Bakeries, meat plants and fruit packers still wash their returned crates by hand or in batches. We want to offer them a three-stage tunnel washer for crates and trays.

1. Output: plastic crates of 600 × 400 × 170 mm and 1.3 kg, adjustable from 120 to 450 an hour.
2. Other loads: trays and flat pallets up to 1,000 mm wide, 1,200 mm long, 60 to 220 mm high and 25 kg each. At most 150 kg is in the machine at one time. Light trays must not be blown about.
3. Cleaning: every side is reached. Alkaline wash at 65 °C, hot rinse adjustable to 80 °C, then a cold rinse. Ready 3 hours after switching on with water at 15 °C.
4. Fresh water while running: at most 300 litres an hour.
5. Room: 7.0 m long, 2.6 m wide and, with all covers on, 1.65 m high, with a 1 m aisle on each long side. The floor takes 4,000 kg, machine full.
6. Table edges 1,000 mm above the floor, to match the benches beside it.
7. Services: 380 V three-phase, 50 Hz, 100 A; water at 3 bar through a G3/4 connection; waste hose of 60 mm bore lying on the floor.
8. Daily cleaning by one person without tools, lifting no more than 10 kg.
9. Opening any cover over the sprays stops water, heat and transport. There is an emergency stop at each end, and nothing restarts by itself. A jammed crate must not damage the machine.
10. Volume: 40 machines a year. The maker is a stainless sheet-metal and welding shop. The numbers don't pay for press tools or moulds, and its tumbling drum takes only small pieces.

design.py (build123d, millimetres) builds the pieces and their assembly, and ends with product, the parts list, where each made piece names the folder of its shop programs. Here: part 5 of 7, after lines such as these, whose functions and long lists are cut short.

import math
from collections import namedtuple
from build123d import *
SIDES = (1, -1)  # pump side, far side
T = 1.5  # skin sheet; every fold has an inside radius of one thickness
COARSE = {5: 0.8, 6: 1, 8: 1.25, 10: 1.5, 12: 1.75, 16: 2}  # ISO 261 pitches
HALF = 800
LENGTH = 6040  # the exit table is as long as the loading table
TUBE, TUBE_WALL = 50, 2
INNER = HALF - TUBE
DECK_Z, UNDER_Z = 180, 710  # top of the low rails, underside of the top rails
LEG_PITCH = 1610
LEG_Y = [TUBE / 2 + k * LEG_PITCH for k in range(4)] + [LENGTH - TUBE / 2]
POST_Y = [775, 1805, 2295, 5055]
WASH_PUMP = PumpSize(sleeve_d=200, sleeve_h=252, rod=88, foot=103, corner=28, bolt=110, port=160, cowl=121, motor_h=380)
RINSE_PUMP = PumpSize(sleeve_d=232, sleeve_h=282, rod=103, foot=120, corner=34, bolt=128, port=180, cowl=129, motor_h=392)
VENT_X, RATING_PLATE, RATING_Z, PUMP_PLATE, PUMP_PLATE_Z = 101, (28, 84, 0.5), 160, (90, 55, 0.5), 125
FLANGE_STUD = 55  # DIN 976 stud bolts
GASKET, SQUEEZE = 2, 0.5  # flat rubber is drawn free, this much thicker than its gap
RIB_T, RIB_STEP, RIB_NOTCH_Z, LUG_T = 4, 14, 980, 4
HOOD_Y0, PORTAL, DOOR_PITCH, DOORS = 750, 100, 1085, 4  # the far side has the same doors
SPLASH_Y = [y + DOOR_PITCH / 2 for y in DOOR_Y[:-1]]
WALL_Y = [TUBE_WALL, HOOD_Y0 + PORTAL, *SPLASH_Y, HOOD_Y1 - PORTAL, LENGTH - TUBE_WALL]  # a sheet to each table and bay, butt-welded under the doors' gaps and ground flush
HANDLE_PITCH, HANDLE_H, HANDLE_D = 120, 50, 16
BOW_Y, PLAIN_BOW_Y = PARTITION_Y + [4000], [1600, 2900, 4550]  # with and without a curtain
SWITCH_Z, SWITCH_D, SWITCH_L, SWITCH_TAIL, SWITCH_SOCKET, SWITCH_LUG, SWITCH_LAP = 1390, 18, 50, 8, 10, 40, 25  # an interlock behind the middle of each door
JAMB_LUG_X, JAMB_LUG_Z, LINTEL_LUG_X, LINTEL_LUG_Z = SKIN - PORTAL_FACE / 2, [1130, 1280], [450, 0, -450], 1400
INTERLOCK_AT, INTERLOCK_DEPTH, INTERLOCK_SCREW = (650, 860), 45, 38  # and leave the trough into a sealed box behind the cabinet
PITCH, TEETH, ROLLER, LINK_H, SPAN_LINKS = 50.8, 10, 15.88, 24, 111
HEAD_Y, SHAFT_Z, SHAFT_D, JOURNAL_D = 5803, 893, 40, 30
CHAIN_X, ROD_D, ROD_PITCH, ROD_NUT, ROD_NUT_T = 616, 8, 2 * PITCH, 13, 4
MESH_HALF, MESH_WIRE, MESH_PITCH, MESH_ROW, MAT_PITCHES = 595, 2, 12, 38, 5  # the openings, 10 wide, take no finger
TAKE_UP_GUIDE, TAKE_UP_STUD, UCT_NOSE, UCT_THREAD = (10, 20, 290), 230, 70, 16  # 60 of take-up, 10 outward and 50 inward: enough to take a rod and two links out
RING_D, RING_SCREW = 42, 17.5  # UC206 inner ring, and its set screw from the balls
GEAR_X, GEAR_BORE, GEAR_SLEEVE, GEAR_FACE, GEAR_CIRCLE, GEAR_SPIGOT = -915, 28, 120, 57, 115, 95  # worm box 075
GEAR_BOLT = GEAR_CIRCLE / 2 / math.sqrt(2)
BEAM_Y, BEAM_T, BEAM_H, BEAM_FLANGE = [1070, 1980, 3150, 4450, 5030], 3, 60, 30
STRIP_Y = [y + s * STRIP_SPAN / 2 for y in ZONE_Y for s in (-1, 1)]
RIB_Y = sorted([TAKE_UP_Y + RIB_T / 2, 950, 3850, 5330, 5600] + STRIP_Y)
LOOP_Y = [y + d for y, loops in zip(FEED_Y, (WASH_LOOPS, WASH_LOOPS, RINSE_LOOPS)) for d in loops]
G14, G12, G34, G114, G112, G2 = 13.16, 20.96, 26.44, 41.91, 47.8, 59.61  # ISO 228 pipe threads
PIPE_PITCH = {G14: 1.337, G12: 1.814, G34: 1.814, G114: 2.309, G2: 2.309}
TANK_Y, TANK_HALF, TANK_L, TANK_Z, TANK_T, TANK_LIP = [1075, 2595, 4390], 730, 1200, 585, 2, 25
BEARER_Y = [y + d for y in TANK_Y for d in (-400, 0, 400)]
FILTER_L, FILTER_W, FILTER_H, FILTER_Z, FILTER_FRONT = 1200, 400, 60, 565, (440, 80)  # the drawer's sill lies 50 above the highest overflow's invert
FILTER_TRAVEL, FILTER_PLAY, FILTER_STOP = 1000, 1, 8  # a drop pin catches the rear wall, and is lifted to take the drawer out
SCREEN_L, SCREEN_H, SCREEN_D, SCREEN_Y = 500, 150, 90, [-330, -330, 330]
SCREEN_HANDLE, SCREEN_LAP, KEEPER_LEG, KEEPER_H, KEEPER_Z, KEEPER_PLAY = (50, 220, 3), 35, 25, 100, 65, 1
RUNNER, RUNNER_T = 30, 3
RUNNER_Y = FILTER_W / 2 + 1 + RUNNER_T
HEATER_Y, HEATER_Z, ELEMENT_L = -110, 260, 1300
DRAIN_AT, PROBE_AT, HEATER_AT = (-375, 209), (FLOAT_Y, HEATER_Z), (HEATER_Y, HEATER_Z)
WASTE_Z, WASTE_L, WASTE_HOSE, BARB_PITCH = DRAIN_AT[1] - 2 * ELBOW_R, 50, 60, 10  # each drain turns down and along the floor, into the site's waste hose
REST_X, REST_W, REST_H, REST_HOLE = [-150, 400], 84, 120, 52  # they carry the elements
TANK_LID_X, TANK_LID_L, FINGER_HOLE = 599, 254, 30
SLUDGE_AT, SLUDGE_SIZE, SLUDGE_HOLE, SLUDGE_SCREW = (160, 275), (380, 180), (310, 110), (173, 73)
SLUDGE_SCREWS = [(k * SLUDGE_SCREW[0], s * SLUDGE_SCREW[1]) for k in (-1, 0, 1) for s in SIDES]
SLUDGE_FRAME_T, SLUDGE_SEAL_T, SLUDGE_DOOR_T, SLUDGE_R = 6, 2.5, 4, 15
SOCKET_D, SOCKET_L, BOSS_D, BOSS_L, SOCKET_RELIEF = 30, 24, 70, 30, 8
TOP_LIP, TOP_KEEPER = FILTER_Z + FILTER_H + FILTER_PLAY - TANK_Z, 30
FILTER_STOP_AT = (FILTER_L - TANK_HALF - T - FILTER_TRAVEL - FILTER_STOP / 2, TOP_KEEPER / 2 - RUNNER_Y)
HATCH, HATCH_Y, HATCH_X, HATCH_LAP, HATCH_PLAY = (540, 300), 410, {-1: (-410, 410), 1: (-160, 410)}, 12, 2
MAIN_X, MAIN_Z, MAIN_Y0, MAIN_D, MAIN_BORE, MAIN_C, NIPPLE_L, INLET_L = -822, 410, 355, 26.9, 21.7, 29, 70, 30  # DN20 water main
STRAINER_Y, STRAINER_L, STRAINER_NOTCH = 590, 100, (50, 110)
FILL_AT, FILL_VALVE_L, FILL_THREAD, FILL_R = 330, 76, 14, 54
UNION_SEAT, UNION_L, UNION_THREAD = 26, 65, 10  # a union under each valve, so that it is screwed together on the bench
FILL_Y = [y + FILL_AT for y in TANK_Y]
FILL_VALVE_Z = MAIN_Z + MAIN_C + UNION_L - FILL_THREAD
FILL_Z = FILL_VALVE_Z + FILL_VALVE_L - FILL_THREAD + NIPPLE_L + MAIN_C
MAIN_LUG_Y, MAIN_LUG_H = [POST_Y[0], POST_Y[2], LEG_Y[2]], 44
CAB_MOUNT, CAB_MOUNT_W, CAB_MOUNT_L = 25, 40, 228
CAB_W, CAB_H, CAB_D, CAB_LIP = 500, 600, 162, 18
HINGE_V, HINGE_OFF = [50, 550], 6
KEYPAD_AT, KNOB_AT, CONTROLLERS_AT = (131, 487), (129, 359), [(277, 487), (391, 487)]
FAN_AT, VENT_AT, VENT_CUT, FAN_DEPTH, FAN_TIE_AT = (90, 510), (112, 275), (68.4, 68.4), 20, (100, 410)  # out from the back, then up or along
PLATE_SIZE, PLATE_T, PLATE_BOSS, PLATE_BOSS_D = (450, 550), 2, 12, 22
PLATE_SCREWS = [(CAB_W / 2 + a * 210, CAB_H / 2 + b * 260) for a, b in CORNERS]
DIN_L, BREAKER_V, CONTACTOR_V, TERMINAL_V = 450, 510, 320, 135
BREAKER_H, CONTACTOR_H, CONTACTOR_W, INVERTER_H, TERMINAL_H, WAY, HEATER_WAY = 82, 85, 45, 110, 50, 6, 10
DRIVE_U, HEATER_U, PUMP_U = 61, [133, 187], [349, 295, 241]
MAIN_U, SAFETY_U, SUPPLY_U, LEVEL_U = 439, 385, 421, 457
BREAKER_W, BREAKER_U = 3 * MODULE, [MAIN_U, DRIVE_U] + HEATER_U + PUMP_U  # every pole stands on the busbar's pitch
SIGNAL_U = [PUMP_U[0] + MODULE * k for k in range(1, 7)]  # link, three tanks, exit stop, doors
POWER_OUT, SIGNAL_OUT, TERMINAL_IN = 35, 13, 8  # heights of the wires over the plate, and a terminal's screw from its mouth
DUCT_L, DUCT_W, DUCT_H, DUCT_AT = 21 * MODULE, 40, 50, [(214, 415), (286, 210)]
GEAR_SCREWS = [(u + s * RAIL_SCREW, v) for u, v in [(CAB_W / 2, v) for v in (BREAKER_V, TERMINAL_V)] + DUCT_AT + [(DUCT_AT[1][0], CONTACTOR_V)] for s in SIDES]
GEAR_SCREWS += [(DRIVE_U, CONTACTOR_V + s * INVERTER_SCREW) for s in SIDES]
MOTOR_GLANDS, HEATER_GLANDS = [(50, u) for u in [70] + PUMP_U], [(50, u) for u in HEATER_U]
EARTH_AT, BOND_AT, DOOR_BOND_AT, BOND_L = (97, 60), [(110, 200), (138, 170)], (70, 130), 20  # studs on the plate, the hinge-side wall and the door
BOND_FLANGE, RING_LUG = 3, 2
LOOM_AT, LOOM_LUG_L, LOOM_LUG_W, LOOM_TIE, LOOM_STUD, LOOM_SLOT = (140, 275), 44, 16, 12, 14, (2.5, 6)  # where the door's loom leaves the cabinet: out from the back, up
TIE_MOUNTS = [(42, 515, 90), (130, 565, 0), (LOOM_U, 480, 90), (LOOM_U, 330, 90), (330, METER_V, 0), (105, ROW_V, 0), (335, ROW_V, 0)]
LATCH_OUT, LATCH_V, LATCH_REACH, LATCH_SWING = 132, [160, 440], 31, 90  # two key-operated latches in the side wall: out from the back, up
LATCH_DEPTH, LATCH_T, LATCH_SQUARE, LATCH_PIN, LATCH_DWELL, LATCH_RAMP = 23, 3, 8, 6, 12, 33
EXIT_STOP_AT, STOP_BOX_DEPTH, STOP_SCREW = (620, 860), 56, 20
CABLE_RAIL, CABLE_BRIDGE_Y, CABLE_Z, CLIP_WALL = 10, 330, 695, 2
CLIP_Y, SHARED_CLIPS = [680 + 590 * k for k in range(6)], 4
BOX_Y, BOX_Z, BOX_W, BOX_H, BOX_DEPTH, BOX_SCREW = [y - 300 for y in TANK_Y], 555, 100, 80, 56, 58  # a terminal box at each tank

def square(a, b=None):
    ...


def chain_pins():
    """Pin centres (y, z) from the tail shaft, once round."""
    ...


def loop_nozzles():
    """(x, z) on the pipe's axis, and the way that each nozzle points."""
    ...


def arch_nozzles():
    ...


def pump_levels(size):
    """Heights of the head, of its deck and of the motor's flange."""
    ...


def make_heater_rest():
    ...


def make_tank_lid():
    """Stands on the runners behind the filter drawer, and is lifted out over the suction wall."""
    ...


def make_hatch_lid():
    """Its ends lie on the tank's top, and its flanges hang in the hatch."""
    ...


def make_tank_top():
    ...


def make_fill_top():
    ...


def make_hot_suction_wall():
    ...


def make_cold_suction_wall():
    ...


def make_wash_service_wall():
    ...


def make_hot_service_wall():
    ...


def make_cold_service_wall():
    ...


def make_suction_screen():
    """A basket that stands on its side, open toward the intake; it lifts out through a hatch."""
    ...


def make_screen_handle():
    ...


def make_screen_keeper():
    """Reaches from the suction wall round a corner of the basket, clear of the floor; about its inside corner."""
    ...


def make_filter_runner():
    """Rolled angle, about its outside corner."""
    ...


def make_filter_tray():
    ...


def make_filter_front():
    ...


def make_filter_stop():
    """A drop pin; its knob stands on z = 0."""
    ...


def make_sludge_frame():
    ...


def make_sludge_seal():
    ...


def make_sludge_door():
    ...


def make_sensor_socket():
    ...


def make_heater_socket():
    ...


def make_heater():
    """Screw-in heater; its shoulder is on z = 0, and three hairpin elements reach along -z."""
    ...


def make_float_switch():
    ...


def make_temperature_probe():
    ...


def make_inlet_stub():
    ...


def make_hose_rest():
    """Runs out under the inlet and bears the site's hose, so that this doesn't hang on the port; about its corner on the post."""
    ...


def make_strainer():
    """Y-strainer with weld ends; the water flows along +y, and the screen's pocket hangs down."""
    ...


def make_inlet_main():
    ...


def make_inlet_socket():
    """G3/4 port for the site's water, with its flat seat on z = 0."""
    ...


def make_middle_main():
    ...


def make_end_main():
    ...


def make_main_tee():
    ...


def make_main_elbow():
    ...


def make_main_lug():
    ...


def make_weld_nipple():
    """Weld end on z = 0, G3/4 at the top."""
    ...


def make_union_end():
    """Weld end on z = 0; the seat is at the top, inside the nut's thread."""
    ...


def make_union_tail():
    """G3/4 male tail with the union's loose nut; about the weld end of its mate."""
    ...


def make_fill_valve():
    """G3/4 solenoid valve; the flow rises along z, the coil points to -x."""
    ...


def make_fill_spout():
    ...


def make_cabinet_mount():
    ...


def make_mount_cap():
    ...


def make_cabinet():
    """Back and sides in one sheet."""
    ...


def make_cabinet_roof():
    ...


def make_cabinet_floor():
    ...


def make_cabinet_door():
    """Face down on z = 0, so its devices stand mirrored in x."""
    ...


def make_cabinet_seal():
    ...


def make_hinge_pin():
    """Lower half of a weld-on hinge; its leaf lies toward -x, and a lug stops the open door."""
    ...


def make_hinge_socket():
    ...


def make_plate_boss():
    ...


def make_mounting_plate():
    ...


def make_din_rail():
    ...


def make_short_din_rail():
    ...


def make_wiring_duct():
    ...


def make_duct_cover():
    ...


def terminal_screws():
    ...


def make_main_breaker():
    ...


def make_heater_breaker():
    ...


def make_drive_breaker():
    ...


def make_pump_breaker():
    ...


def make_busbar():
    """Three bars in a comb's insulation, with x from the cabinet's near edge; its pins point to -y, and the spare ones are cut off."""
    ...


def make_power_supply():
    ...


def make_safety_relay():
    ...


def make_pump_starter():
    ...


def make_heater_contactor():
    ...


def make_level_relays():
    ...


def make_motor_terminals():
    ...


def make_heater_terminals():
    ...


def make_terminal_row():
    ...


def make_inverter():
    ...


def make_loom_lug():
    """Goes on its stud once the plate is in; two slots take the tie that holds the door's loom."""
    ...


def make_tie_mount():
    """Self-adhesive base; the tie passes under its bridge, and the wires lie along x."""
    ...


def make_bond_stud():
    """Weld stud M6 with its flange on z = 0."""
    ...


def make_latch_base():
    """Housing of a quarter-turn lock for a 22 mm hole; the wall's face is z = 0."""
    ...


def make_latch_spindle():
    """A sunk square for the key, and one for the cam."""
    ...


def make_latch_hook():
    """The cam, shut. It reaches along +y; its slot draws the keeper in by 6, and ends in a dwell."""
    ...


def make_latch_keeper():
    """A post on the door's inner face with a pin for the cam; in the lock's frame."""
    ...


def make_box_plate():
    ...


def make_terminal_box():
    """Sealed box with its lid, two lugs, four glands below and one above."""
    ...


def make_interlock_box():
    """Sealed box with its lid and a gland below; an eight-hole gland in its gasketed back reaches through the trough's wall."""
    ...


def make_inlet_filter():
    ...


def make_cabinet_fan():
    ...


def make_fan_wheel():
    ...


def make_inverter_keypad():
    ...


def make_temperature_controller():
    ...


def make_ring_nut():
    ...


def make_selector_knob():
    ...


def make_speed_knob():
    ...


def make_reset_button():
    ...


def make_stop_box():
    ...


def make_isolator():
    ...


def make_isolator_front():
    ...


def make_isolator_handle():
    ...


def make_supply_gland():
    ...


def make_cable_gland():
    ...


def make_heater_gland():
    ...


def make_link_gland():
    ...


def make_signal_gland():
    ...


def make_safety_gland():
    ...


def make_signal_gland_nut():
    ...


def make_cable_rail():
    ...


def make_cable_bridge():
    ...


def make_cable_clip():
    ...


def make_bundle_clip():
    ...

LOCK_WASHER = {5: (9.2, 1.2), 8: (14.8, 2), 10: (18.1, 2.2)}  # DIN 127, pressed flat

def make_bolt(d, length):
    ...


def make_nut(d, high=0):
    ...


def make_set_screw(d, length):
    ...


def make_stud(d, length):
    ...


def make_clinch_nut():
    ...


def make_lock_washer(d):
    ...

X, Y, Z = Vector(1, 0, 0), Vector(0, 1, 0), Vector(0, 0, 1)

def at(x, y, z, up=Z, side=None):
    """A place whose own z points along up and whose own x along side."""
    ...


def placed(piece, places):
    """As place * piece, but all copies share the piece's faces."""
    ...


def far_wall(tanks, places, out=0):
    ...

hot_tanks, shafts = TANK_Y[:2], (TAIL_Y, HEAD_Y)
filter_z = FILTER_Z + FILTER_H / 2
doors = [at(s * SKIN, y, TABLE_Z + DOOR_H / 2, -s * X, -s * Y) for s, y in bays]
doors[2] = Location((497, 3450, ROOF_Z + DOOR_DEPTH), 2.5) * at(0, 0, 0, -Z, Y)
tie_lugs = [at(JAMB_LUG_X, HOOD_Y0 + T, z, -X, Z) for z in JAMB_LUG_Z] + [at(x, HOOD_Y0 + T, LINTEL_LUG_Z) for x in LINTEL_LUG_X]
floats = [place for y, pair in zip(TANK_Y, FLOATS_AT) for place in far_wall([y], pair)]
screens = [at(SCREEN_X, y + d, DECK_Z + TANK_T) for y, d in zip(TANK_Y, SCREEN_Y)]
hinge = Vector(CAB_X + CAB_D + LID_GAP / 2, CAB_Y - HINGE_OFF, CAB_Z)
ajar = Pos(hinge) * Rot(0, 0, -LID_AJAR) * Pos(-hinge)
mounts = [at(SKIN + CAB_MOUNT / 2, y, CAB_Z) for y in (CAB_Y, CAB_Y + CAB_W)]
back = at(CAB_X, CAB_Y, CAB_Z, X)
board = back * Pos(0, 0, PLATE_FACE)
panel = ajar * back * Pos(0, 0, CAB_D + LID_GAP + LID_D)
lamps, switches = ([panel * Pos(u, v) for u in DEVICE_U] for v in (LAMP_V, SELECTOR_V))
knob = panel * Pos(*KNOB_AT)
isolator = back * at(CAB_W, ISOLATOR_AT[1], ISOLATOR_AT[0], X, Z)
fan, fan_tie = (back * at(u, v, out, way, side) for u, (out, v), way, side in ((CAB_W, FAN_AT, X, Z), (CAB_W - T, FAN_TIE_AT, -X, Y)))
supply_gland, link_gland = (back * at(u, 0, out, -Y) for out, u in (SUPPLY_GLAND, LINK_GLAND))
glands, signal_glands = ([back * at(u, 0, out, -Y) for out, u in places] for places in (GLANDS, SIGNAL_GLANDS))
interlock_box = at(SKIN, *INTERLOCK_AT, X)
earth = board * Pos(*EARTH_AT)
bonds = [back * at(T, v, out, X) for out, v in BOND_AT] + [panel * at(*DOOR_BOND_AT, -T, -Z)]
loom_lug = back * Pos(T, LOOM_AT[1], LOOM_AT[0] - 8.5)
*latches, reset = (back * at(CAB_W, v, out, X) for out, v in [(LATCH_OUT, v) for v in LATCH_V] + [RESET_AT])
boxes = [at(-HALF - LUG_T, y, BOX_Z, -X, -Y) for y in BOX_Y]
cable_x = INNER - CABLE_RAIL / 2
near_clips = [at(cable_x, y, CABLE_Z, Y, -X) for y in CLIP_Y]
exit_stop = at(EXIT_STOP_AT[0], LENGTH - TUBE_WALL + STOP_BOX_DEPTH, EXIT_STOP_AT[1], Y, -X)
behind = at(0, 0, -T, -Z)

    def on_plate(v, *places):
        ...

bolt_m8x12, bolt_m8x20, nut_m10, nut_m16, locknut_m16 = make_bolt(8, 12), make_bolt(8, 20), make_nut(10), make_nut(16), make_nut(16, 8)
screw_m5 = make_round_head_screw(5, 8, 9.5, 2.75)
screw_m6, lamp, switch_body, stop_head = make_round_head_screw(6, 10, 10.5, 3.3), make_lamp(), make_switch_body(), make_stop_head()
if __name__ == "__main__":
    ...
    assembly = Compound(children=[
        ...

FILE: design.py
        *placed(make_heater_rest(), [at(x, y + HEATER_Y, DECK_Z + TANK_T) for y in hot_tanks for x in REST_X]),  # Heater rest
        *placed(make_tank_lid(), [at(TANK_LID_X, y, FILTER_Z) for y in TANK_Y]),  # Tank lid
        *placed(make_tank_top(), [at(0, y, TANK_Z) for y in TANK_Y]),  # Tank top
        *placed(make_fill_top(), [at(0, y, TANK_Z) for y in TANK_Y]),  # Fill top
        *placed(make_hatch_lid(), [at(x, y + s * HATCH_Y, TANK_Z + T) for y in TANK_Y for s, places in HATCH_X.items() for x in places]),  # Hatch lid
        *placed(make_hot_suction_wall(), [at(TANK_HALF - TANK_T, y, DECK_Z) for y in hot_tanks]),  # Hot suction wall
        at(TANK_HALF - TANK_T, TANK_Y[2], DECK_Z) * make_cold_suction_wall(),  # Cold suction wall-1
        at(-TANK_HALF, TANK_Y[0], DECK_Z) * make_wash_service_wall(),  # Wash service wall-1
        at(-TANK_HALF, TANK_Y[1], DECK_Z) * make_hot_service_wall(),  # Hot service wall-1
        at(-TANK_HALF, TANK_Y[2], DECK_Z) * make_cold_service_wall(),  # Cold service wall-1
        *placed(make_suction_screen(), [screen * at(0, 0, SCREEN_H / 2, X) for screen in screens]),  # Suction screen
        *placed(make_screen_handle(), [screen * at(-SCREEN_HANDLE[2], 0, SCREEN_H - SCREEN_LAP + SCREEN_HANDLE[1] / 2, X) for screen in screens]),  # Screen handle
        *placed(make_screen_keeper(), [screen * at(-KEEPER_PLAY, s * (SCREEN_L / 2 + KEEPER_PLAY), KEEPER_Z, -s * Z) for screen in screens for s in SIDES]),  # Screen keeper
        *placed(make_filter_runner(), [at(0, y + s * RUNNER_Y, FILTER_Z - RUNNER_T, Z, -s * X) for y in TANK_Y for s in SIDES]),  # Filter runner
        *placed(make_filter_tray(), [at(FILTER_L / 2 - TANK_HALF, y, FILTER_Z) for y in TANK_Y]),  # Filter tray
        *placed(make_filter_front(), far_wall(TANK_Y, [(0, filter_z)])),  # Filter front
        *placed(make_filter_stop(), [at(FILTER_STOP_AT[0], y + FILTER_STOP_AT[1], TANK_Z + TOP_LIP + T) for y in TANK_Y]),  # Filter stop
        *placed(make_sludge_frame(), far_wall(TANK_Y, [SLUDGE_AT])),  # Sludge frame
        *placed(make_sludge_seal(), far_wall(TANK_Y, [SLUDGE_AT], SLUDGE_FRAME_T - SQUEEZE / 2)),  # Sludge seal
        *placed(make_sludge_door(), far_wall(TANK_Y, [SLUDGE_AT], SLUDGE_FRAME_T + SLUDGE_SEAL_T)),  # Sludge door
        *placed(bolt_m8x12, [door * Pos(a, b) for door in far_wall(TANK_Y, [SLUDGE_AT], SLUDGE_FRAME_T + SLUDGE_SEAL_T + SLUDGE_DOOR_T) for a, b in SLUDGE_SCREWS]),  # Sludge screw
        *placed(make_sensor_socket(), floats + far_wall(hot_tanks, [PROBE_AT])),  # Sensor socket
        *placed(make_heater_socket(), far_wall(hot_tanks, [HEATER_AT])),  # Heater socket
        *placed(make_heater(), far_wall(hot_tanks, [HEATER_AT], BOSS_L)),  # Heater
        *placed(make_float_switch(), [place * Pos(0, 0, SOCKET_L) for place in floats]),  # Float switch
        *placed(make_temperature_probe(), far_wall(hot_tanks, [PROBE_AT], SOCKET_L)),  # Temperature probe
        at(MAIN_X, MAIN_Y0, MAIN_Z, Y) * make_inlet_stub(),  # Inlet stub-1
        at(MAIN_X, STRAINER_Y, MAIN_Z) * make_strainer(),  # Strainer-1
        at(MAIN_X, STRAINER_Y + STRAINER_L, MAIN_Z, Y) * make_inlet_main(),  # Inlet main-1
        at(MAIN_X, FILL_Y[0] + MAIN_C, MAIN_Z, Y) * make_middle_main(),  # Middle main-1
        at(MAIN_X, FILL_Y[1] + MAIN_C, MAIN_Z, Y) * make_end_main(),  # End main-1
        *placed(make_main_tee(), [at(MAIN_X, y, MAIN_Z) for y in FILL_Y[:2]]),  # Main tee
        *placed(make_main_elbow(), [at(MAIN_X, FILL_Y[2], MAIN_Z, Z, -Y)] + [at(MAIN_X, y, FILL_Z, -Z) for y in FILL_Y]),  # Main elbow
        *placed(make_main_lug(), [at(MAIN_X, y, MAIN_Z, Y) for y in MAIN_LUG_Y]),  # Main lug
        at(-HALF, POST_Y[0] + TUBE / 2, MAIN_Z - MAIN_LUG_H / 2) * make_hose_rest(),  # Hose rest-1
        at(MAIN_X, MAIN_Y0 - INLET_L, MAIN_Z, -Y) * make_inlet_socket(),  # Inlet socket-1
        *placed(make_union_end(), [at(MAIN_X, y, MAIN_Z + MAIN_C) for y in FILL_Y]),  # Union end
        *placed(make_union_tail(), [at(MAIN_X, y, MAIN_Z + MAIN_C) for y in FILL_Y]),  # Union tail
        *placed(make_weld_nipple(), [at(MAIN_X, y, FILL_Z - MAIN_C, -Z) for y in FILL_Y]),  # Weld nipple
        *placed(make_fill_valve(), [at(MAIN_X, y, FILL_VALVE_Z) for y in FILL_Y]),  # Fill valve
        *placed(make_fill_spout(), [at(MAIN_X + MAIN_C, y, FILL_Z) for y in FILL_Y]),  # Fill spout

        *placed(make_cabinet_mount(), mounts),  # Cabinet mount
        *placed(make_mount_cap(), [mount * Pos(0, 0, CAB_MOUNT_L) for mount in mounts]),  # Mount cap
        back * Pos(CAB_W / 2, CAB_H / 2) * make_cabinet(),  # Cabinet-1
        back * Pos(CAB_W / 2, 0) * make_cabinet_floor(),  # Cabinet floor-1
        back * at(CAB_W / 2, CAB_H, 0, Z, -X) * make_cabinet_roof(),  # Cabinet roof-1
        panel * at(CAB_W / 2, CAB_H / 2, 0, -Z, -X) * make_cabinet_door(),  # Cabinet door-1
        panel * at(CAB_W / 2, CAB_H / 2, -T, -Z) * make_cabinet_seal(),  # Cabinet seal-1
        *placed(make_hinge_pin(), [Pos(hinge + Z * v) for v in HINGE_V]),  # Hinge pin
        *placed(make_hinge_socket(), [ajar * Pos(hinge + Z * v) for v in HINGE_V]),  # Hinge socket
        panel * Pos(*KEYPAD_AT) * make_inverter_keypad(),  # Inverter keypad-1
        *placed(make_temperature_controller(), [panel * Pos(u, v) for u, v in CONTROLLERS_AT]),  # Temperature controller
        *placed(lamp, lamps[:6]),  # Green lamp
        lamps[6] * lamp,  # Red lamp-1
        *placed(switch_body, switches[:6]),  # Selector body
        *placed(make_selector_knob(), switches[:6]),  # Selector knob
        switches[6] * switch_body,  # Stop body-1
        switches[6] * stop_head,  # Stop head-1
        knob * switch_body,  # Speed potentiometer-1
        knob * make_speed_knob(),  # Speed knob-1
        reset * switch_body,  # Reset body-1
        reset * make_reset_button(),  # Reset button-1
        *placed(make_ring_nut(), [place * behind for place in lamps + switches + [knob, *latches, reset]]),  # Ring nut
        isolator * Pos(0, 0, -T) * make_isolator(),  # Isolator-1
        isolator * make_isolator_front(),  # Isolator front-1
        isolator * make_isolator_handle(),  # Isolator handle-1
        fan * make_cabinet_fan(),  # Cabinet fan-1
        fan * make_fan_wheel(),  # Fan wheel-1
        back * at(VENT_AT[1], 0, VENT_AT[0], -Y) * make_inlet_filter(),  # Inlet filter-1
        exit_stop * make_stop_box(),  # Exit stop box-1
        exit_stop * stop_head,  # Exit stop head-1
        *placed(screw_m6, [exit_stop * Pos(s * STOP_SCREW, 0, -STOP_BOX_DEPTH) * behind for s in SIDES]),  # Stop box screw
        *placed(make_plate_boss(), [back * Pos(u, v, T) for u, v in PLATE_SCREWS]),  # Plate boss
        board * Pos(CAB_W / 2, CAB_H / 2, -PLATE_T) * make_mounting_plate(),  # Mounting plate-1
        *placed(screw_m6, [board * Pos(u, v) for u, v in PLATE_SCREWS]),  # Plate screw
        *placed(make_din_rail(), [board * Pos(CAB_W / 2, v) for v in (BREAKER_V, TERMINAL_V)]),  # DIN rail
        board * Pos(DUCT_AT[1][0], CONTACTOR_V) * make_short_din_rail(),  # Short DIN rail-1
        *placed(make_wiring_duct(), [board * Pos(u, v) for u, v in DUCT_AT]),  # Wiring duct
        *placed(make_duct_cover(), [board * Pos(u, v, DUCT_H) for u, v in DUCT_AT]),  # Duct cover
        board * Pos(DRIVE_U, CONTACTOR_V) * make_inverter(),  # Inverter-1
        *placed(make_clinch_nut(), [board * at(u, v, -PLATE_T, -Z) for u, v in GEAR_SCREWS]),  # Clinch nut
        *placed(make_lock_washer(5), [board * Pos(u, v, 1) for u, v in GEAR_SCREWS]),  # Switchgear lock washer
        *placed(screw_m5, [board * Pos(u, v, 1 + LOCK_WASHER[5][1]) for u, v in GEAR_SCREWS]),  # Switchgear screw
        *placed(make_main_breaker(), on_plate(BREAKER_V, MAIN_U)),  # Main breaker
        *placed(make_drive_breaker(), on_plate(BREAKER_V, DRIVE_U)),  # Drive breaker
        *placed(make_heater_breaker(), on_plate(BREAKER_V, *HEATER_U)),  # Heater breaker
        *placed(make_pump_breaker(), on_plate(BREAKER_V, *PUMP_U)),  # Pump breaker
        board * Pos(0, BREAKER_V + BREAKER_H / 2) * make_busbar(),  # Busbar-1
        *placed(make_set_screw(5, 10), [board * Pos(u + x, BREAKER_V + y, POWER_OUT + 11) for u in BREAKER_U for x, y in terminal_screws()]),  # Terminal screw
        *placed(make_pump_starter(), on_plate(CONTACTOR_V, *PUMP_U)),  # Pump starter
        *placed(make_heater_contactor(), on_plate(CONTACTOR_V, *HEATER_U)),  # Heater contactor
        *placed(make_safety_relay(), on_plate(CONTACTOR_V, SAFETY_U)),  # Safety relay
        *placed(make_power_supply(), on_plate(CONTACTOR_V, SUPPLY_U)),  # Power supply
        *placed(make_level_relays(), on_plate(CONTACTOR_V, LEVEL_U)),  # Level relays
        *placed(make_motor_terminals(), on_plate(TERMINAL_V, *PUMP_U, DRIVE_U)),  # Motor terminals
        *placed(make_heater_terminals(), on_plate(TERMINAL_V, *HEATER_U)),  # Heater terminals
        *placed(make_terminal_row(), on_plate(TERMINAL_V, (SIGNAL_U[0] + SIGNAL_U[-1]) / 2)),  # Terminal row
        supply_gland * make_supply_gland(),  # Supply gland-1
        supply_gland * behind * make_nut(50),  # Supply gland nut-1
        link_gland * make_link_gland(),  # Link gland-1
        *placed(make_cable_gland(), glands[:len(MOTOR_GLANDS)]),  # Cable gland
        *placed(make_heater_gland(), glands[len(MOTOR_GLANDS):]),  # Heater gland
        *placed(make_nut(25), [place * behind for place in [link_gland] + glands]),  # Gland nut
        *placed(make_signal_gland(), signal_glands[:3]),  # Signal gland
        *placed(make_safety_gland(), signal_glands[3:]),  # Safety gland
        *placed(make_signal_gland_nut(), [place * behind for place in signal_glands]),  # Signal gland nut
        loom_lug * make_loom_lug(),  # Loom lug-1
        loom_lug * at(10, 0, LOOM_STUD, X) * make_stud(6, 10),  # Lug stud-1
        loom_lug * at(T, 0, LOOM_STUD, X) * make_nut(6),  # Lug nut-1
        *placed(make_tie_mount(), [panel * at(u, v, -T, -Z) * Rot(0, 0, turn) for u, v, turn in TIE_MOUNTS] + [fan_tie]),  # Tie mount
        *placed(make_bond_stud(), bonds),  # Earth bond stud
        *placed(make_nut(6), [place * Pos(0, 0, BOND_FLANGE + RING_LUG) for place in bonds]),  # Earth bond nut
        *placed(make_latch_base(), latches),  # Latch base
        *placed(make_latch_spindle(), latches),  # Latch spindle
        *placed(make_latch_hook(), [latch * Rot(0, 0, LATCH_SWING) for latch in latches]),  # Latch hook
        *placed(screw_m6, [latch * at(0, 0, -LATCH_DEPTH - LATCH_T, -Z) for latch in latches]),  # Latch screw
        *placed(make_latch_keeper(), [ajar * latch for latch in latches]),  # Latch keeper
        *placed(make_box_plate(), [box * Pos(0, 0, -LUG_T) for box in boxes]),  # Box plate
        *placed(make_terminal_box(), boxes),  # Terminal box
        *placed(screw_m5, [box * Pos(s * BOX_SCREW, 0, 3) for box in boxes for s in SIDES]),  # Box screw
        interlock_box * make_interlock_box(),  # Interlock box-1
        *placed(screw_m6, [interlock_box * Pos(s * INTERLOCK_SCREW, 0) * behind for s in SIDES]),  # Interlock box screw
        earth * at(0, 0, -PLATE_T, -Z) * make_bolt(8, 25),  # Earth stud-1
        *placed(make_nut(8), [earth, earth * Pos(0, 0, 10)]),  # Earth nut
        *placed(make_cable_rail(), [at(s * cable_x, LEG_Y[0], CABLE_Z, Y) for s in SIDES]),  # Cable rail
        at(CABLE_RAIL - INNER, CABLE_BRIDGE_Y, CABLE_Z, X) * make_cable_bridge(),  # Cable bridge-1
        *placed(make_bundle_clip(), near_clips[:SHARED_CLIPS]),  # Bundle clip
        *placed(make_cable_clip(), near_clips[SHARED_CLIPS:]),  # Cable clip
    ])

    # The pieces

    STEEL, BLUE = "stainless steel 304", "#2b2f8f paint"

    def made(names, material=STEEL, finish="stainless steel", **more):
        return {name: {"folder": name.lower().replace(" ", "_").replace("-", "_"), "material": material, "finish": finish, **more} for name in names.split(", ")}

    def bought(names, what, grams=None, material=STEEL, finish="stainless steel", **more):
        return {name: {"bought": what, "material": material, "finish": finish, **({"grams": grams} if grams else {}), **more} for name in names.split(", ")}

    def plastic(names, what, grams, colour, **more):
        return bought(names, what, grams, "PA6-GF30 V0", f"{colour} plastic", **more)

    def thread(male, d, pitch, start, end):
        start, end = (list(p) if isinstance(p, tuple) else [0, 0, p] for p in (start, end))
        return {"male": male, "d": d, "pitch": pitch, "from": start, "to": end}

    def pump_unit(name, what, size, grams):
        foot, sleeve, stages, head, motor, rotor = grams
        deck = pump_levels(size)[1]
        return {**bought(f"{name} foot", what, foot, "cast iron", BLUE), **bought(f"{name} sleeve", what, sleeve, finish="polished stainless steel"),
                **bought(f"{name} head", what, head, "cast iron", BLUE, threads=[thread(False, G14, PIPE_PITCH[G14], (VENT_X, 0, deck), (VENT_X, 0, deck - 14))]),
                **bought(f"{name} stages", what, stages), **bought(f"{name} guard", what, 500, finish="black paint"),
                **bought(f"{name} motor", what, motor, "aluminium A380", BLUE), **bought(f"{name} rotor", what, rotor)}

    PUMP = "vertical multistage pump 32 m3/h 40 m, motor 380 V 5.5 kW 2900 rpm"
    LARGE_PUMP = "vertical multistage pump 42 m3/h 32 m, motor 380 V 5.5 kW 2900 rpm"
    GEAR = "worm gearbox 075 100:1 with torque limiter and motor 380 V 0.37 kW 900 rpm"
    BELT = f"stainless chain-edge wire mesh belt 1200 wide: chains C2080 of {len(chain_pins())} links, through rods {ROD_D} at {ROD_PITCH}"
    EXIT_ROLLER, LATCH = "stainless conveyor roller 50 x 1134, axle 12", "quarter-turn lock IP65, for a square key 8"
    UCT, UCF = "stainless take-up bearing unit UCT206", "stainless flange bearing unit UCF206"
    VALVE, HINGE = "three-piece ball valve DN50 with weld ends", "weld-on hinge 60"
    SELECTOR, RESET = "selector switch 22 mm 24 V, make and break contact", "push button 22 mm 24 V"
    STOP, STOP_BOX = "emergency stop button 22 mm 24 V", "emergency stop button in box IP65 24 V"
    POT, LOCKABLE, FAN = "potentiometer 22 mm 10k", "lockable isolator handle", "filter fan 80 x 80 IP54, 20 m3/h, brushless motor 24 V 2 W"
    ring_thread = [thread(False, 6, 1, (RING_D / 2, 0, RING_SCREW), (JOURNAL_D / 2, 0, RING_SCREW))]
    barrel = [thread(True, 22, 1, 0, -20)]
    terminal_threads = [thread(False, 5, COARSE[5], (x, y, POWER_OUT + 14), (x, y, POWER_OUT + 1)) for x, y in terminal_screws()]
    pieces = {
        **made("Leg, Corner leg, Leg cap, Foot plate, Post, Low rail, Short low rail, Cross rail, Top rail, Cable rail, Cable bridge"),
        **made("Shelf arm, Long shelf arm, Shelf front, Rinse shelf front, Shelf bearer, Rinse shelf bearer, Shelf post, Shelf tie, Shelf stay"),
        **made("Near entry wall, Near wash wall, Near rinse wall, Near exit wall, Far entry wall, Far exit wall, Bay wall"),
        **made("End cap, Entry panel, End filler, Exit panel, Scrap drawer, Nose cheek, Chain cover, Cover bar, Nut bar"),
        **made("Wash pan, Hot rinse pan, Cold rinse pan, Pan spout, Rib, Bearing plate, Baffle, Rail cap, Grommet cap, Tie lug, Splash strip, Tank top, Fill top"),
        **made("Track bar, Tail shaft, Head shaft, Sprocket, Sprocket hub, Take-up plate, Take-up guide, Torque arm, Torque pin, Shaft washer"),
        **made("Centre bar, Track bearer, Roller cradle, Pin doubler, Drive guard, Guard end"),
        **made("Right jamb, Left jamb, Pipe jamb, Lintel, Mid post, Roof rail, Roof bow, Roof sheet, Hook spacer, Hook rail, Door, Switch lug, Curtain rail, Clamp bar"),
        **made("Side guide, Guide cap, Guide beam, Guide hanger, Hanger nut bar, Adjusting strip, Hold-down bar, Hold-down rail, Lane rail, Lane tie, Lane hanger"),
        **made("Wash header, Rinse header, Arch header, Header cap, Flushing cap, Spray loop, Loop stay, Rinse arch, Arch foot, Pipe flange, Wide flange"),
        **made("Suction pipe, Long suction pipe, Delivery pipe, Long delivery pipe, Feed pipe, Stub pipe", finish="polished stainless steel"),
        **made("Offset pipe, Branch pipe, Tee pipe, Upper pipe, Overflow pipe", finish="polished stainless steel"),
        **made("Wash tank, Hot rinse tank, Cold rinse tank, Hot suction wall, Cold suction wall, Wash service wall, Hot service wall, Cold service wall"),
        **made("Cascade pipe, Long cascade pipe, Weir gutter, Heater rest, Tank lid, Hatch lid, Suction screen, Screen handle, Screen keeper"),
        **made("Filter runner, Filter tray, Filter front"),
        **bought("Filter stop", f"drop pin {FILTER_STOP} x 25 with knob"),
        **made("Sludge frame, Sludge door, Sensor socket, Heater socket, Inlet socket, Inlet stub, Inlet main, Middle main, End main, Main lug, Hose rest, Fill spout"),
        **made("Cabinet mount, Mount cap, Cabinet, Cabinet floor, Cabinet roof, Cabinet door, Plate boss, Loom lug, Box plate"),
        **made("Mounting plate", "galvanised steel DX51D", "zinc steel"),
        **made("Wear strip, Centre strip", "UHMW-PE", "white plastic"),
        **made("End curtain, Zone curtain", "silicone", "#dcdcdc plastic"),
        **made("Sludge seal", "rubber EPDM", "black rubber"),
        **bought("Levelling foot", "levelling foot M16 x 95", 260, threads=[thread(True, 16, 2, 16, 110)]),
        **bought("Rod chain, Belt mesh, Nose mesh, Short belt mesh", BELT),
        **bought("Exit roller, Roller axle", EXIT_ROLLER),
        **bought("Sprocket key", "parallel key DIN 6885 A 12 x 8 x 40"),
        **bought("Drive key", "parallel key DIN 6885 A 8 x 7 x 80"),
        **bought("Take-up bearing", UCT, 1100, threads=[thread(False, 16, 2, (0, UCT_NOSE, 0), (0, UCT_NOSE - UCT_THREAD, 0))]),
        **bought("Take-up inner ring", UCT, 200, threads=ring_thread),
        **bought("Flange bearing", UCF, 900),
        **bought("Flange inner ring", UCF, 200, threads=ring_thread),
        **bought("Gear motor", GEAR, 17500, "aluminium A380", BLUE, threads=[thread(False, 8, 1.25, (GEAR_FACE, a, b), (GEAR_FACE - 18, a, b)) for a, b in square(GEAR_BOLT)]),
        **bought("Gear output", GEAR, 2500, "steel C45", "steel"),
        **bought("Handle", "bow handle 120, M8", 80, "PA6-GF30", "black plastic", threads=[thread(False, 8, 1.25, (s * HANDLE_PITCH / 2, 0, 0), (s * HANDLE_PITCH / 2, 0, 14)) for s in SIDES]),
        **bought("Crate", "Euro crate 600 x 400 x 170", 1300, "PP", "red plastic", prop=True),
        **bought("Flushing plug", "socket plug G1/2", 40, threads=[thread(True, G12, PIPE_PITCH[G12], 0, -12)]),
        **bought("Nozzle", "flat fan nozzle 110 degrees, 16 l/min at 3 bar, on weld nipple with dovetail and cap nut", 55),
        **bought("Elbow", "butt-weld elbow 57 x 2, R76", finish="polished stainless steel"),
        **bought("Wide elbow", "butt-weld elbow 76.1 x 2, R95", finish="polished stainless steel"),
        **bought("Tee", "butt-weld tee 57 x 2", finish="polished stainless steel"),
        **bought("Clean-out", "weld union DN50 with blank nut", 900),
        **bought("Valve body", VALVE, 2300),
        **bought("Valve ball", VALVE, 900),
        **bought("Spare valve body, Spare valve ball", "one-piece ball valve G1 1/2 with extended stem"),
        **bought("Flange gasket", "full-face gasket DN65 PN16", None, "rubber EPDM", "black rubber"),
        **bought("Main tee", "butt-weld tee 26.9 x 2.6"),
        **bought("Main elbow", "butt-weld elbow 26.9 x 2.6"),
        **bought("Strainer", "Y-strainer DN20 with weld ends, mesh 0.5", 420),
        **bought("Weld nipple", f"weld nipple G3/4 x {NIPPLE_L}", threads=[thread(True, G34, PIPE_PITCH[G34], NIPPLE_L - 16, NIPPLE_L)]),
        **bought("Drain nipple", f"weld-on hose tail {WASTE_HOSE}"),
        **bought("Union end", "pipe union DN20, weld end", threads=[thread(True, G114, PIPE_PITCH[G114], UNION_SEAT - UNION_THREAD - 4, UNION_SEAT)]),
        **bought("Union tail", "pipe union DN20, tail G3/4 with nut and seal",
                 threads=[thread(False, G114, PIPE_PITCH[G114], UNION_SEAT - UNION_THREAD, UNION_SEAT), thread(True, G34, PIPE_PITCH[G34], UNION_L - FILL_THREAD - 4, UNION_L)]),
        **bought("Fill valve", "solenoid valve G3/4 24 V 8 W, normally closed, with flow regulator 25 l/min", 750, threads=[thread(False, G34, PIPE_PITCH[G34], 0, 16), thread(False, G34, PIPE_PITCH[G34], FILL_VALVE_L, FILL_VALVE_L - 16)]),
        **pump_unit("Pump", PUMP, WASH_PUMP, (24000, 2500, 3000, 17000, 41000, 5000)),
        **pump_unit("Rinse pump", LARGE_PUMP, RINSE_PUMP, (29000, 3200, 3800, 19000, 44000, 5500)),
        **bought("Vent plug", "air vent plug G1/4", 30, threads=[thread(True, G14, PIPE_PITCH[G14], 0, -10)]),
        **bought("Motor plate", "self-adhesive rating plate 28 x 84", None, "aluminium 5052-H32", "aluminium"),
        **bought("Pump plate", "self-adhesive rating plate 90 x 55", None, "aluminium 5052-H32", "aluminium"),
        **bought("Heater", "screw-in heater G2 380 V 18000 W with thermal cut-out", 4200, threads=[thread(True, G2, PIPE_PITCH[G2], 0, -20)]),
        **bought("Float switch", "side float switch G1/2 24 V", 110, threads=[thread(True, G12, PIPE_PITCH[G12], 0, -15)]),
        **bought("Temperature probe", "Pt100 probe G1/2 x 150", 130, threads=[thread(True, G12, PIPE_PITCH[G12], 0, -15)]),
        **bought("Door switch", "coded magnetic interlock switch M18 24 V IP69K, with M12 socket", 70, threads=[thread(True, SWITCH_D, 1, 0, SWITCH_L - SWITCH_TAIL)]),
        **bought("Door magnet", "coded magnet for interlock switch", 50),
        **bought("Grommet", "grommet 5 for a hole of 16", 2, "rubber EPDM", "black rubber"),
        **bought("Cap grommet", "grommet 4 x 5 for a hole of 20", 3, "rubber EPDM", "black rubber"),
        **bought("Hinge pin, Hinge socket", HINGE),
        **bought("Cabinet seal", "foam door seal", 40, "foam", "black rubber"),
        **bought("DIN rail", f"DIN rail 35 x 7.5 x {DIN_L}", None, "galvanised steel DX51D", "zinc steel"),
        **bought("Short DIN rail", f"DIN rail 35 x 7.5 x {DUCT_L}", None, "galvanised steel DX51D", "zinc steel"),
        **bought("Busbar", "insulated comb busbar 3-pole 100 A, pitch 18", 420, "copper", "light grey plastic"),
        **bought("Latch base", LATCH, threads=barrel),
        **bought("Latch spindle", LATCH, threads=[thread(False, 6, 1, 0.5 - LATCH_DEPTH - LATCH_T, 13 - LATCH_DEPTH - LATCH_T)]),
        **bought("Latch hook", "hook cam for a quarter-turn lock"),
        **bought("Latch keeper", "weld-on keeper pin 6"),
        **bought("Earth bond stud", "flanged weld stud M6 x 20", threads=[thread(True, 6, 1, 3, BOND_L)]),
        **bought("Lug stud", "weld stud M6 x 10", threads=[thread(True, 6, 1, 0, -10)]),
        **bought("Earth bond nut, Lug nut", "ISO4032 M6"),
        **plastic("Inverter keypad", "inverter keypad in panel frame", 150, "black"),
        **plastic("Temperature controller", "temperature controller 72 x 72 24 V 3 W", 220, "dark grey"),
        **plastic("Green lamp", "pilot lamp 22 mm 24 V 0.5 W green", 20, "#0c8a48", threads=barrel),
        **plastic("Red lamp", "pilot lamp 22 mm 24 V 0.5 W red", 20, "#a81e26", threads=barrel),

        **plastic("Selector body", SELECTOR, 30, "light grey", threads=barrel),
        **plastic("Selector knob", SELECTOR, 8, "#0c6e3a"),
        **plastic("Stop body", STOP, 30, "light grey", threads=barrel),
        **plastic("Stop head", STOP, 15, "#d8282e"),
        **plastic("Reset body", RESET, 30, "light grey", threads=barrel),
        **plastic("Reset button", RESET, 6, "blue"),
        **plastic("Speed potentiometer", POT, 30, "black", threads=barrel),
        **plastic("Speed knob", POT, 8, "black"),
        **plastic("Ring nut", "ring nut M22 x 1", 3, "black", threads=[thread(False, 22, 1, 0, 7)]),
        **plastic("Isolator", "main switch 3-pole 380 V 100 A with earth terminal", 400, "black", threads=[thread(False, 22, 1, 0, -22)]),
        **plastic("Isolator front", LOCKABLE, 40, "yellow", threads=barrel),
        **plastic("Isolator handle", LOCKABLE, 25, "red"),
        **plastic("Cabinet fan", FAN, 80, "light grey"),
        **plastic("Fan wheel", FAN, 20, "black"),
        **plastic("Inlet filter", "air inlet filter 80 x 80 IP54", 45, "light grey"),
        **plastic("Exit stop box", STOP_BOX, 150, "yellow", threads=[thread(False, 6, 1, (s * STOP_SCREW, 0, -STOP_BOX_DEPTH), (s * STOP_SCREW, 0, 12 - STOP_BOX_DEPTH)) for s in SIDES]),
        **plastic("Exit stop head", STOP_BOX, 15, "#d8282e"),
        **plastic("Wiring duct", f"slotted wiring duct 40 x 50 x {DUCT_L}", 90, "grey"),
        **plastic("Duct cover", f"wiring duct cover 40 x {DUCT_L}", 30, "grey"),
        **plastic("Tie mount", "self-adhesive cable tie mount 20 x 20", 1, "white"),
        **plastic("Inverter", "inverter 380 V 0.75 kW with safe torque off", 900, "dark grey"),
        **plastic("Main breaker", "circuit breaker 3-pole 100 A", 480, "white", threads=terminal_threads),
        **plastic("Heater breaker", "circuit breaker 3-pole 32 A", 330, "white", threads=terminal_threads),
        **plastic("Drive breaker", "circuit breaker 3-pole 6 A", 330, "white", threads=terminal_threads),
        **plastic("Pump breaker", "motor circuit breaker 3-pole 9 to 14 A", 300, "white", threads=terminal_threads),
        **plastic("Pump starter", "contactor 3-pole 18 A with mirror contact, coil 24 V 2.4 W", 380, "light grey"),
        **plastic("Heater contactor", "contactor 3-pole 40 A with mirror contact, coil 24 V 2.4 W", 400, "light grey"),
        **plastic("Safety relay", "safety relay 24 V with monitored manual reset and feedback loop", 190, "yellow"),
        **plastic("Power supply", "rail power supply 380 V to 24 V 60 W", 190, "dark grey"),
        **plastic("Level relays", "relay module, three on-delay relays 24 V", 150, "blue"),
        **plastic("Motor terminals", "rail terminals 4 mm2, three ways and earth", 50, "grey"),
        **plastic("Heater terminals", "rail terminals 10 mm2, three ways and earth", 100, "grey"),
        **plastic("Terminal row", "double-deck rail terminals, 17 ways", 260, "grey"),
        **plastic("Terminal box", "junction box IP66 100 x 80 with terminals and five glands", 260, "light grey"),
        **plastic("Interlock box", "junction box IP66 100 x 80 with terminals, a gland M16 and a gland M32 for 8 x 5", 280, "light grey",
                  threads=[thread(False, 6, 1, (s * INTERLOCK_SCREW, 0, 0), (s * INTERLOCK_SCREW, 0, 12)) for s in SIDES]),
        **plastic("Bearing cap", "push-in end cap for UCF206", 20, "black"),
        **plastic("Cable clip", "cable clip 12 for 10 mm bar", 3, "black"),
        **plastic("Bundle clip", "cable clip 24 for 10 mm bar", 5, "black"),
        **plastic("Signal gland, Safety gland", "cable gland M16", 8, "black", threads=[thread(True, 16, 1.5, 0, -12)]),
        **plastic("Signal gland nut", "gland locknut M16", 1, "black", threads=[thread(False, 16, 1.5, 0, 4)]),
        **plastic("Supply gland", "cable gland M50", 90, "black", threads=[thread(True, 50, 1.5, 0, -12)]),
        **plastic("Supply gland nut", "gland locknut M50", 10, "black", threads=[thread(False, 50, 1.5, 0, 6)]),
        **plastic("Cable gland, Heater gland, Link gland", "cable gland M25", 20, "black", threads=[thread(True, 25, 1.5, 0, -12)]),
        **plastic("Gland nut", "gland locknut M25", 3, "black", threads=[thread(False, 25, 1.5, 0, 5)]),
        **bought("Cover screw, Curtain screw, Stop box screw, Interlock box screw, Latch screw, Plate screw", "ISO7380 M6x10"),
        **bought("Guard screw", "ISO7380 M6x12"),
        **bought("Switchgear screw, Box screw", "ISO7380 M5x8"),
        **bought("Take-up screw, Handle screw, Sludge screw", "ISO4017 M8x12"),
        **bought("Torque arm screw, Clamp screw, Lane screw", "ISO4017 M8x20"),
        **bought("Drive screw", "ISO4017 M10x25"),
        **bought("Arm lock washer", "lock washer DIN 127 M8"),
        **bought("Switchgear lock washer", "lock washer DIN 127 M5"),
        **bought("Clinch nut", "CLINCH M5"),
        **bought("Drive lock washer", "lock washer DIN 127 M10"),
        **bought("Bearing bolt", "ISO4017 M10x30"),
        **bought("Pump bolt", "ISO4017 M12x40"),
        **bought("Terminal screw", "ISO4026 M5x10"),
        **bought("Ring set screw", "ISO4026 M6x6"),
        **bought("Hub set screw", "ISO4026 M8x12"),
        **bought("Hanger bolt", "flange bolt DIN 6921 M10 x 20", threads=[thread(True, 10, COARSE[10], 0, -20)]),
        **bought("Flange stud", f"ROD M16x{FLANGE_STUD}"),
        **bought("Take-up stud", f"ROD M16x{TAKE_UP_STUD}"),
        **bought("Earth stud", "ISO4017 M8x25"),
        **bought("Earth nut, Lane nut", "ISO4032 M8"),
        **bought("Bearing nut", "ISO4032 M10"),
        **bought("Take-up nut, Flange nut", "ISO4032 M16"),
        **bought("Foot locknut, Take-up locknut", "ISO4035 M16"),
        **bought("Clamp washer", "ISO7089 M8"),
        **bought("Strip pin", "coiled spring pin ISO 8750 4 x 28"),
    }

    # Names of copies; those that stand on both sides are numbered pump side first

    def some(name, *numbers):
        return [f"{name}-{n}" for n in numbers]

    def every(name, count):
        return some(name, *range(1, count + 1))

    def share(name, k, count):
        """The k-th set of so many copies, counted from 1."""
        return some(name, *range((k - 1) * count + 1, k * count + 1))

    walls = {1: ["Near entry wall-1", "Bay wall-5", "Near wash wall-1", "Near rinse wall-1", "Bay wall-6", "Near exit wall-1"],
             2: ["Far entry wall-1", *every("Bay wall", DOORS), "Far exit wall-1"]}

    def wall_at(y, side):
        return walls[side][sum(y > seam for seam in WALL_Y[1:-1])]

    def low_rail_at(y, side):
        bay = int((y - TUBE / 2) // LEG_PITCH)
        return f"Low rail-{2 * bay + side}" if bay < 3 else f"Short low rail-{side}"

    ZONES, OUTWARD = (1, 2, 3), {1: X, 2: -X}
    pans = ["Wash pan-1", "Hot rinse pan-1", "Cold rinse pan-1"]
    headers = ["Wash header-1", "Wash header-2", "Rinse header-1"]
    suction_walls = ["Hot suction wall-1", "Hot suction wall-2", "Cold suction wall-1"]
    service_walls = ["Wash service wall-1", "Hot service wall-1", "Cold service wall-1"]
    tanks, cascades = ["Wash tank-1", "Hot rinse tank-1", "Cold rinse tank-1"], ["Cascade pipe-1", "Long cascade pipe-1"]
    shelf_arms = [share("Shelf arm", 1, 2), share("Shelf arm", 2, 2), share("Long shelf arm", 1, 2)]
    shelf_fronts = every("Shelf front", 2) + ["Rinse shelf front-1"]
    jambs = [["Right jamb-1", "Left jamb-1"], ["Pipe jamb-1", "Right jamb-2"]]
    roof_rails, bows = every("Roof rail", 2), every("Roof bow", len(BOW_Y + PLAIN_BOW_Y))
    jamb_lugs, lintel_lugs = every("Tie lug", len(JAMB_LUG_Z)), every("Tie lug", len(tie_lugs))[len(JAMB_LUG_Z):]
    SCRAP_HANDLE = 2 * len(doors) + 1  # the filters' handles follow it
    curtains = ["End curtain-1", *every("Zone curtain", 3), "End curtain-2"]
    curtain_carriers = ["Lintel-1", *every("Roof bow", 3), "Lintel-2"]
    mats = every("Belt mesh", SPAN_LINKS // MAT_PITCHES) + every("Nose mesh", 4) + every("Short belt mesh", 2)
    belt = ["Rod chain-1"] + mats
    track_bearers = every("Track bearer", len(RIB_Y))
    legs = some("Corner leg", 1, 2) + every("Leg", 6) + some("Corner leg", 3, 4)
    end_rails, shelf_bearers = some("Cross rail", 14, 15), [share("Shelf bearer", 1, 2), share("Shelf bearer", 2, 2), every("Rinse shelf bearer", 2)]
    breakers = ["Main breaker-1", "Drive breaker-1", *every("Heater breaker", 2), *every("Pump breaker", 3)]
    switchgear = {"DIN rail-1": breakers, "DIN rail-2": ["Terminal row-1", *every("Motor terminals", 4), *every("Heater terminals", 2)],
                  "Short DIN rail-1": [*every("Pump starter", 3), *every("Heater contactor", 2), "Safety relay-1", "Power supply-1", "Level relays-1"]}
    box_posts = some("Post", 2, 6, 9)
    power_glands = every("Cable gland", len(MOTOR_GLANDS)) + every("Heater gland", len(HEATER_GLANDS))
    small_glands = every("Signal gland", 3) + every("Safety gland", 2)
    *tie_mounts, fan_mount = every("Tie mount", len(TIE_MOUNTS) + 1)
    meters = ["Inverter keypad-1", *every("Temperature controller", 2)]
    pilot_lamps = [*every("Green lamp", 6), "Red lamp-1"]

    def pump_part(k, part):
        return f"Pump {part}-{k}" if k < 3 else f"Rinse pump {part}-1"

    def tank_tops(k):
        return [f"Tank top-{k}", f"Fill top-{k}"]

    def sockets(k):
        hot = [f"Sensor socket-{6 + k}", f"Heater socket-{k}"] if k < 3 else []
        return share("Sensor socket", k, 2) + hot + some("Stub pipe", 1 + k, 4 + k) + [f"Sludge frame-{k}"]

    # Pipe spools, each in the order of its welds
    suction_spools = [[f"Suction pipe-{k}", f"Elbow-{15 + k}", f"Pipe flange-{3 + k}"] for k in (1, 2)] + [["Long suction pipe-1", "Wide elbow-1", "Wide flange-1"]]
    runs = [["Long delivery pipe-1", "Tee-1", "Elbow-7", "Feed pipe-1"], ["Delivery pipe-4", "Elbow-8", "Feed pipe-2"],
            ["Offset pipe-1", "Elbow-10", "Long delivery pipe-2", "Valve body-1", "Tee-2", "Valve body-2", "Branch pipe-1", "Elbow-9", "Stub pipe-1"]]
    delivery_spools = [[f"Pipe flange-{k}", f"Elbow-{2 * k - 1}", f"Delivery pipe-{k}", f"Elbow-{2 * k}"] + run for k, run in zip(ZONES, runs)]
    upper_spool = ["Tee pipe-1", "Elbow-11", "Upper pipe-1", "Elbow-12", "Offset pipe-2"]
    drain_spools = [[f"Valve body-{2 + k}", f"Elbow-{17 + k}", f"Elbow-{20 + k}", f"Drain nipple-{k}"] for k in ZONES]
    fill_spools = [[f"Fill spout-{k}", f"Main elbow-{1 + k}", f"Weld nipple-{k}"] for k in ZONES]
    spray_pipes = {pipe: {f"Nozzle-{k * len(loop_nozzles()) + n}": way for n, (place, way) in enumerate(loop_nozzles() if k < len(LOOP_Y) else arch_nozzles(), 1)}
                   for k, pipe in enumerate(every("Spray loop", len(LOOP_Y)) + ["Rinse arch-1"])}
    spare = ["Spare valve body-1", "Spare valve ball-1"]
    inlet = ["Inlet socket-1", "Inlet stub-1", "Strainer-1"]
    mains, main_branches = ["Inlet main-1", "Middle main-1", "End main-1"], ["Main tee-1", "Main tee-2", "Main elbow-1"]
    water_main = inlet + [copy for pair in zip(mains, main_branches) for copy in pair]

    # Joins; all welds are TIG

    joins = []

    def join(one, others, kind="weld"):
        joins.extend([other, one, kind] for other in others)

    for row in suction_spools + delivery_spools + drain_spools + fill_spools + [["Tee-2", *upper_spool, "Arch header-1"], water_main, *walls.values()]:
        for a, b in zip(row, row[1:]):
            join(a, [b])
    for side in (1, 2):
        top, roof = f"Top rail-{side}", roof_rails[side - 1]
        for k, y in enumerate(LEG_Y):
            rails = [low_rail_at(y + d, side) for d in (-TUBE, TUBE) if 0 < y + d < LENGTH]
            join(legs[2 * k + side - 1], [f"Foot plate-{2 * k + side}", top] + rails)
        for k, y in enumerate(POST_Y):
            join(f"Post-{2 * k + side}", [low_rail_at(y, side), top])
        for k, y in enumerate(BEARER_Y):
            join(low_rail_at(y, side), [f"Cross rail-{k + 3}"])
        for k, y in enumerate(RIB_Y):
            join(f"Rib-{2 * k + side}", [top, wall_at(y, side)] + some("Track bar", side, side + 2))
        for k, y in enumerate(STRIP_Y):
            join(f"Adjusting strip-{2 * k + side}", [f"Rib-{2 * RIB_Y.index(y) + side}", roof])
        for end, y, face in ((1, 0, "Entry panel-1"), (2, LENGTH, "Exit panel-1")):
            join(f"Corner leg-{2 * end - 2 + side}", [f"Cross rail-{end}", end_rails[end - 1], f"Leg cap-{2 * end - 2 + side}"])
            join(wall_at(y, side), [top, face, f"Leg cap-{2 * end - 2 + side}", jambs[end - 1][side - 1], f"Nut bar-{2 * end - 2 + side}"])
            join(f"Lintel-{end}", [jambs[end - 1][side - 1], roof])
            join(f"Mid post-{2 * end - 2 + side}", [f"Cross rail-{11 + end}", roof])
        join(top, some("Cross rail", 12, 13) + pans + walls[side][1:-1] + [f"Bearing plate-{side}"])
        join(wall_at(0, side), ["End cap-1"])
        join(f"End filler-{side}", ["Entry panel-1", "End cap-1", wall_at(0, side)])
        join(roof, every("Guide beam", len(BEAM_Y)))
        join(roof, bows + every("Roof sheet", DOORS) + share("Hook spacer", side, DOORS) + share("Switch lug", side, DOORS) + [f"Grommet cap-{side}", f"Rail cap-{side}"])
        join(roof, share("Grommet", side, DOORS), "snap")
        join(f"Grommet cap-{side}", [f"Cap grommet-{side}"], "snap")
        for strip, y in zip(share("Splash strip", side, len(SPLASH_Y)), SPLASH_Y):
            join(strip, [roof, wall_at(y, side)])
        join(f"Take-up plate-{side}", share("Take-up guide", side, 2))
        join(f"Track bar-{side}", track_bearers)
        join(f"Centre bar-{side}", track_bearers)
        join(f"Strip pin-{4 + side}", [f"Centre bar-{side}", f"Centre strip-{side}"], "press")
        join(f"Nose cheek-{side}", [end_rails[0], "Entry panel-1", f"End filler-{side}"])
        join(f"Roller cradle-{side}", ["Exit panel-1"])
        join(f"Roller cradle-{side}", ["Roller axle-1"], "rests")
        join(f"Side guide-{side}", some("Guide cap", side, side + 2) + share("Guide hanger", side, len(BEAM_Y)))
        join(f"Cable rail-{side}", legs[side - 1::2] + every("Post", 8)[side - 1::2] + ["Cable bridge-1"])
        join(f"Cabinet mount-{side}", ["Near entry wall-1", "Cabinet-1", f"Mount cap-{side}"])
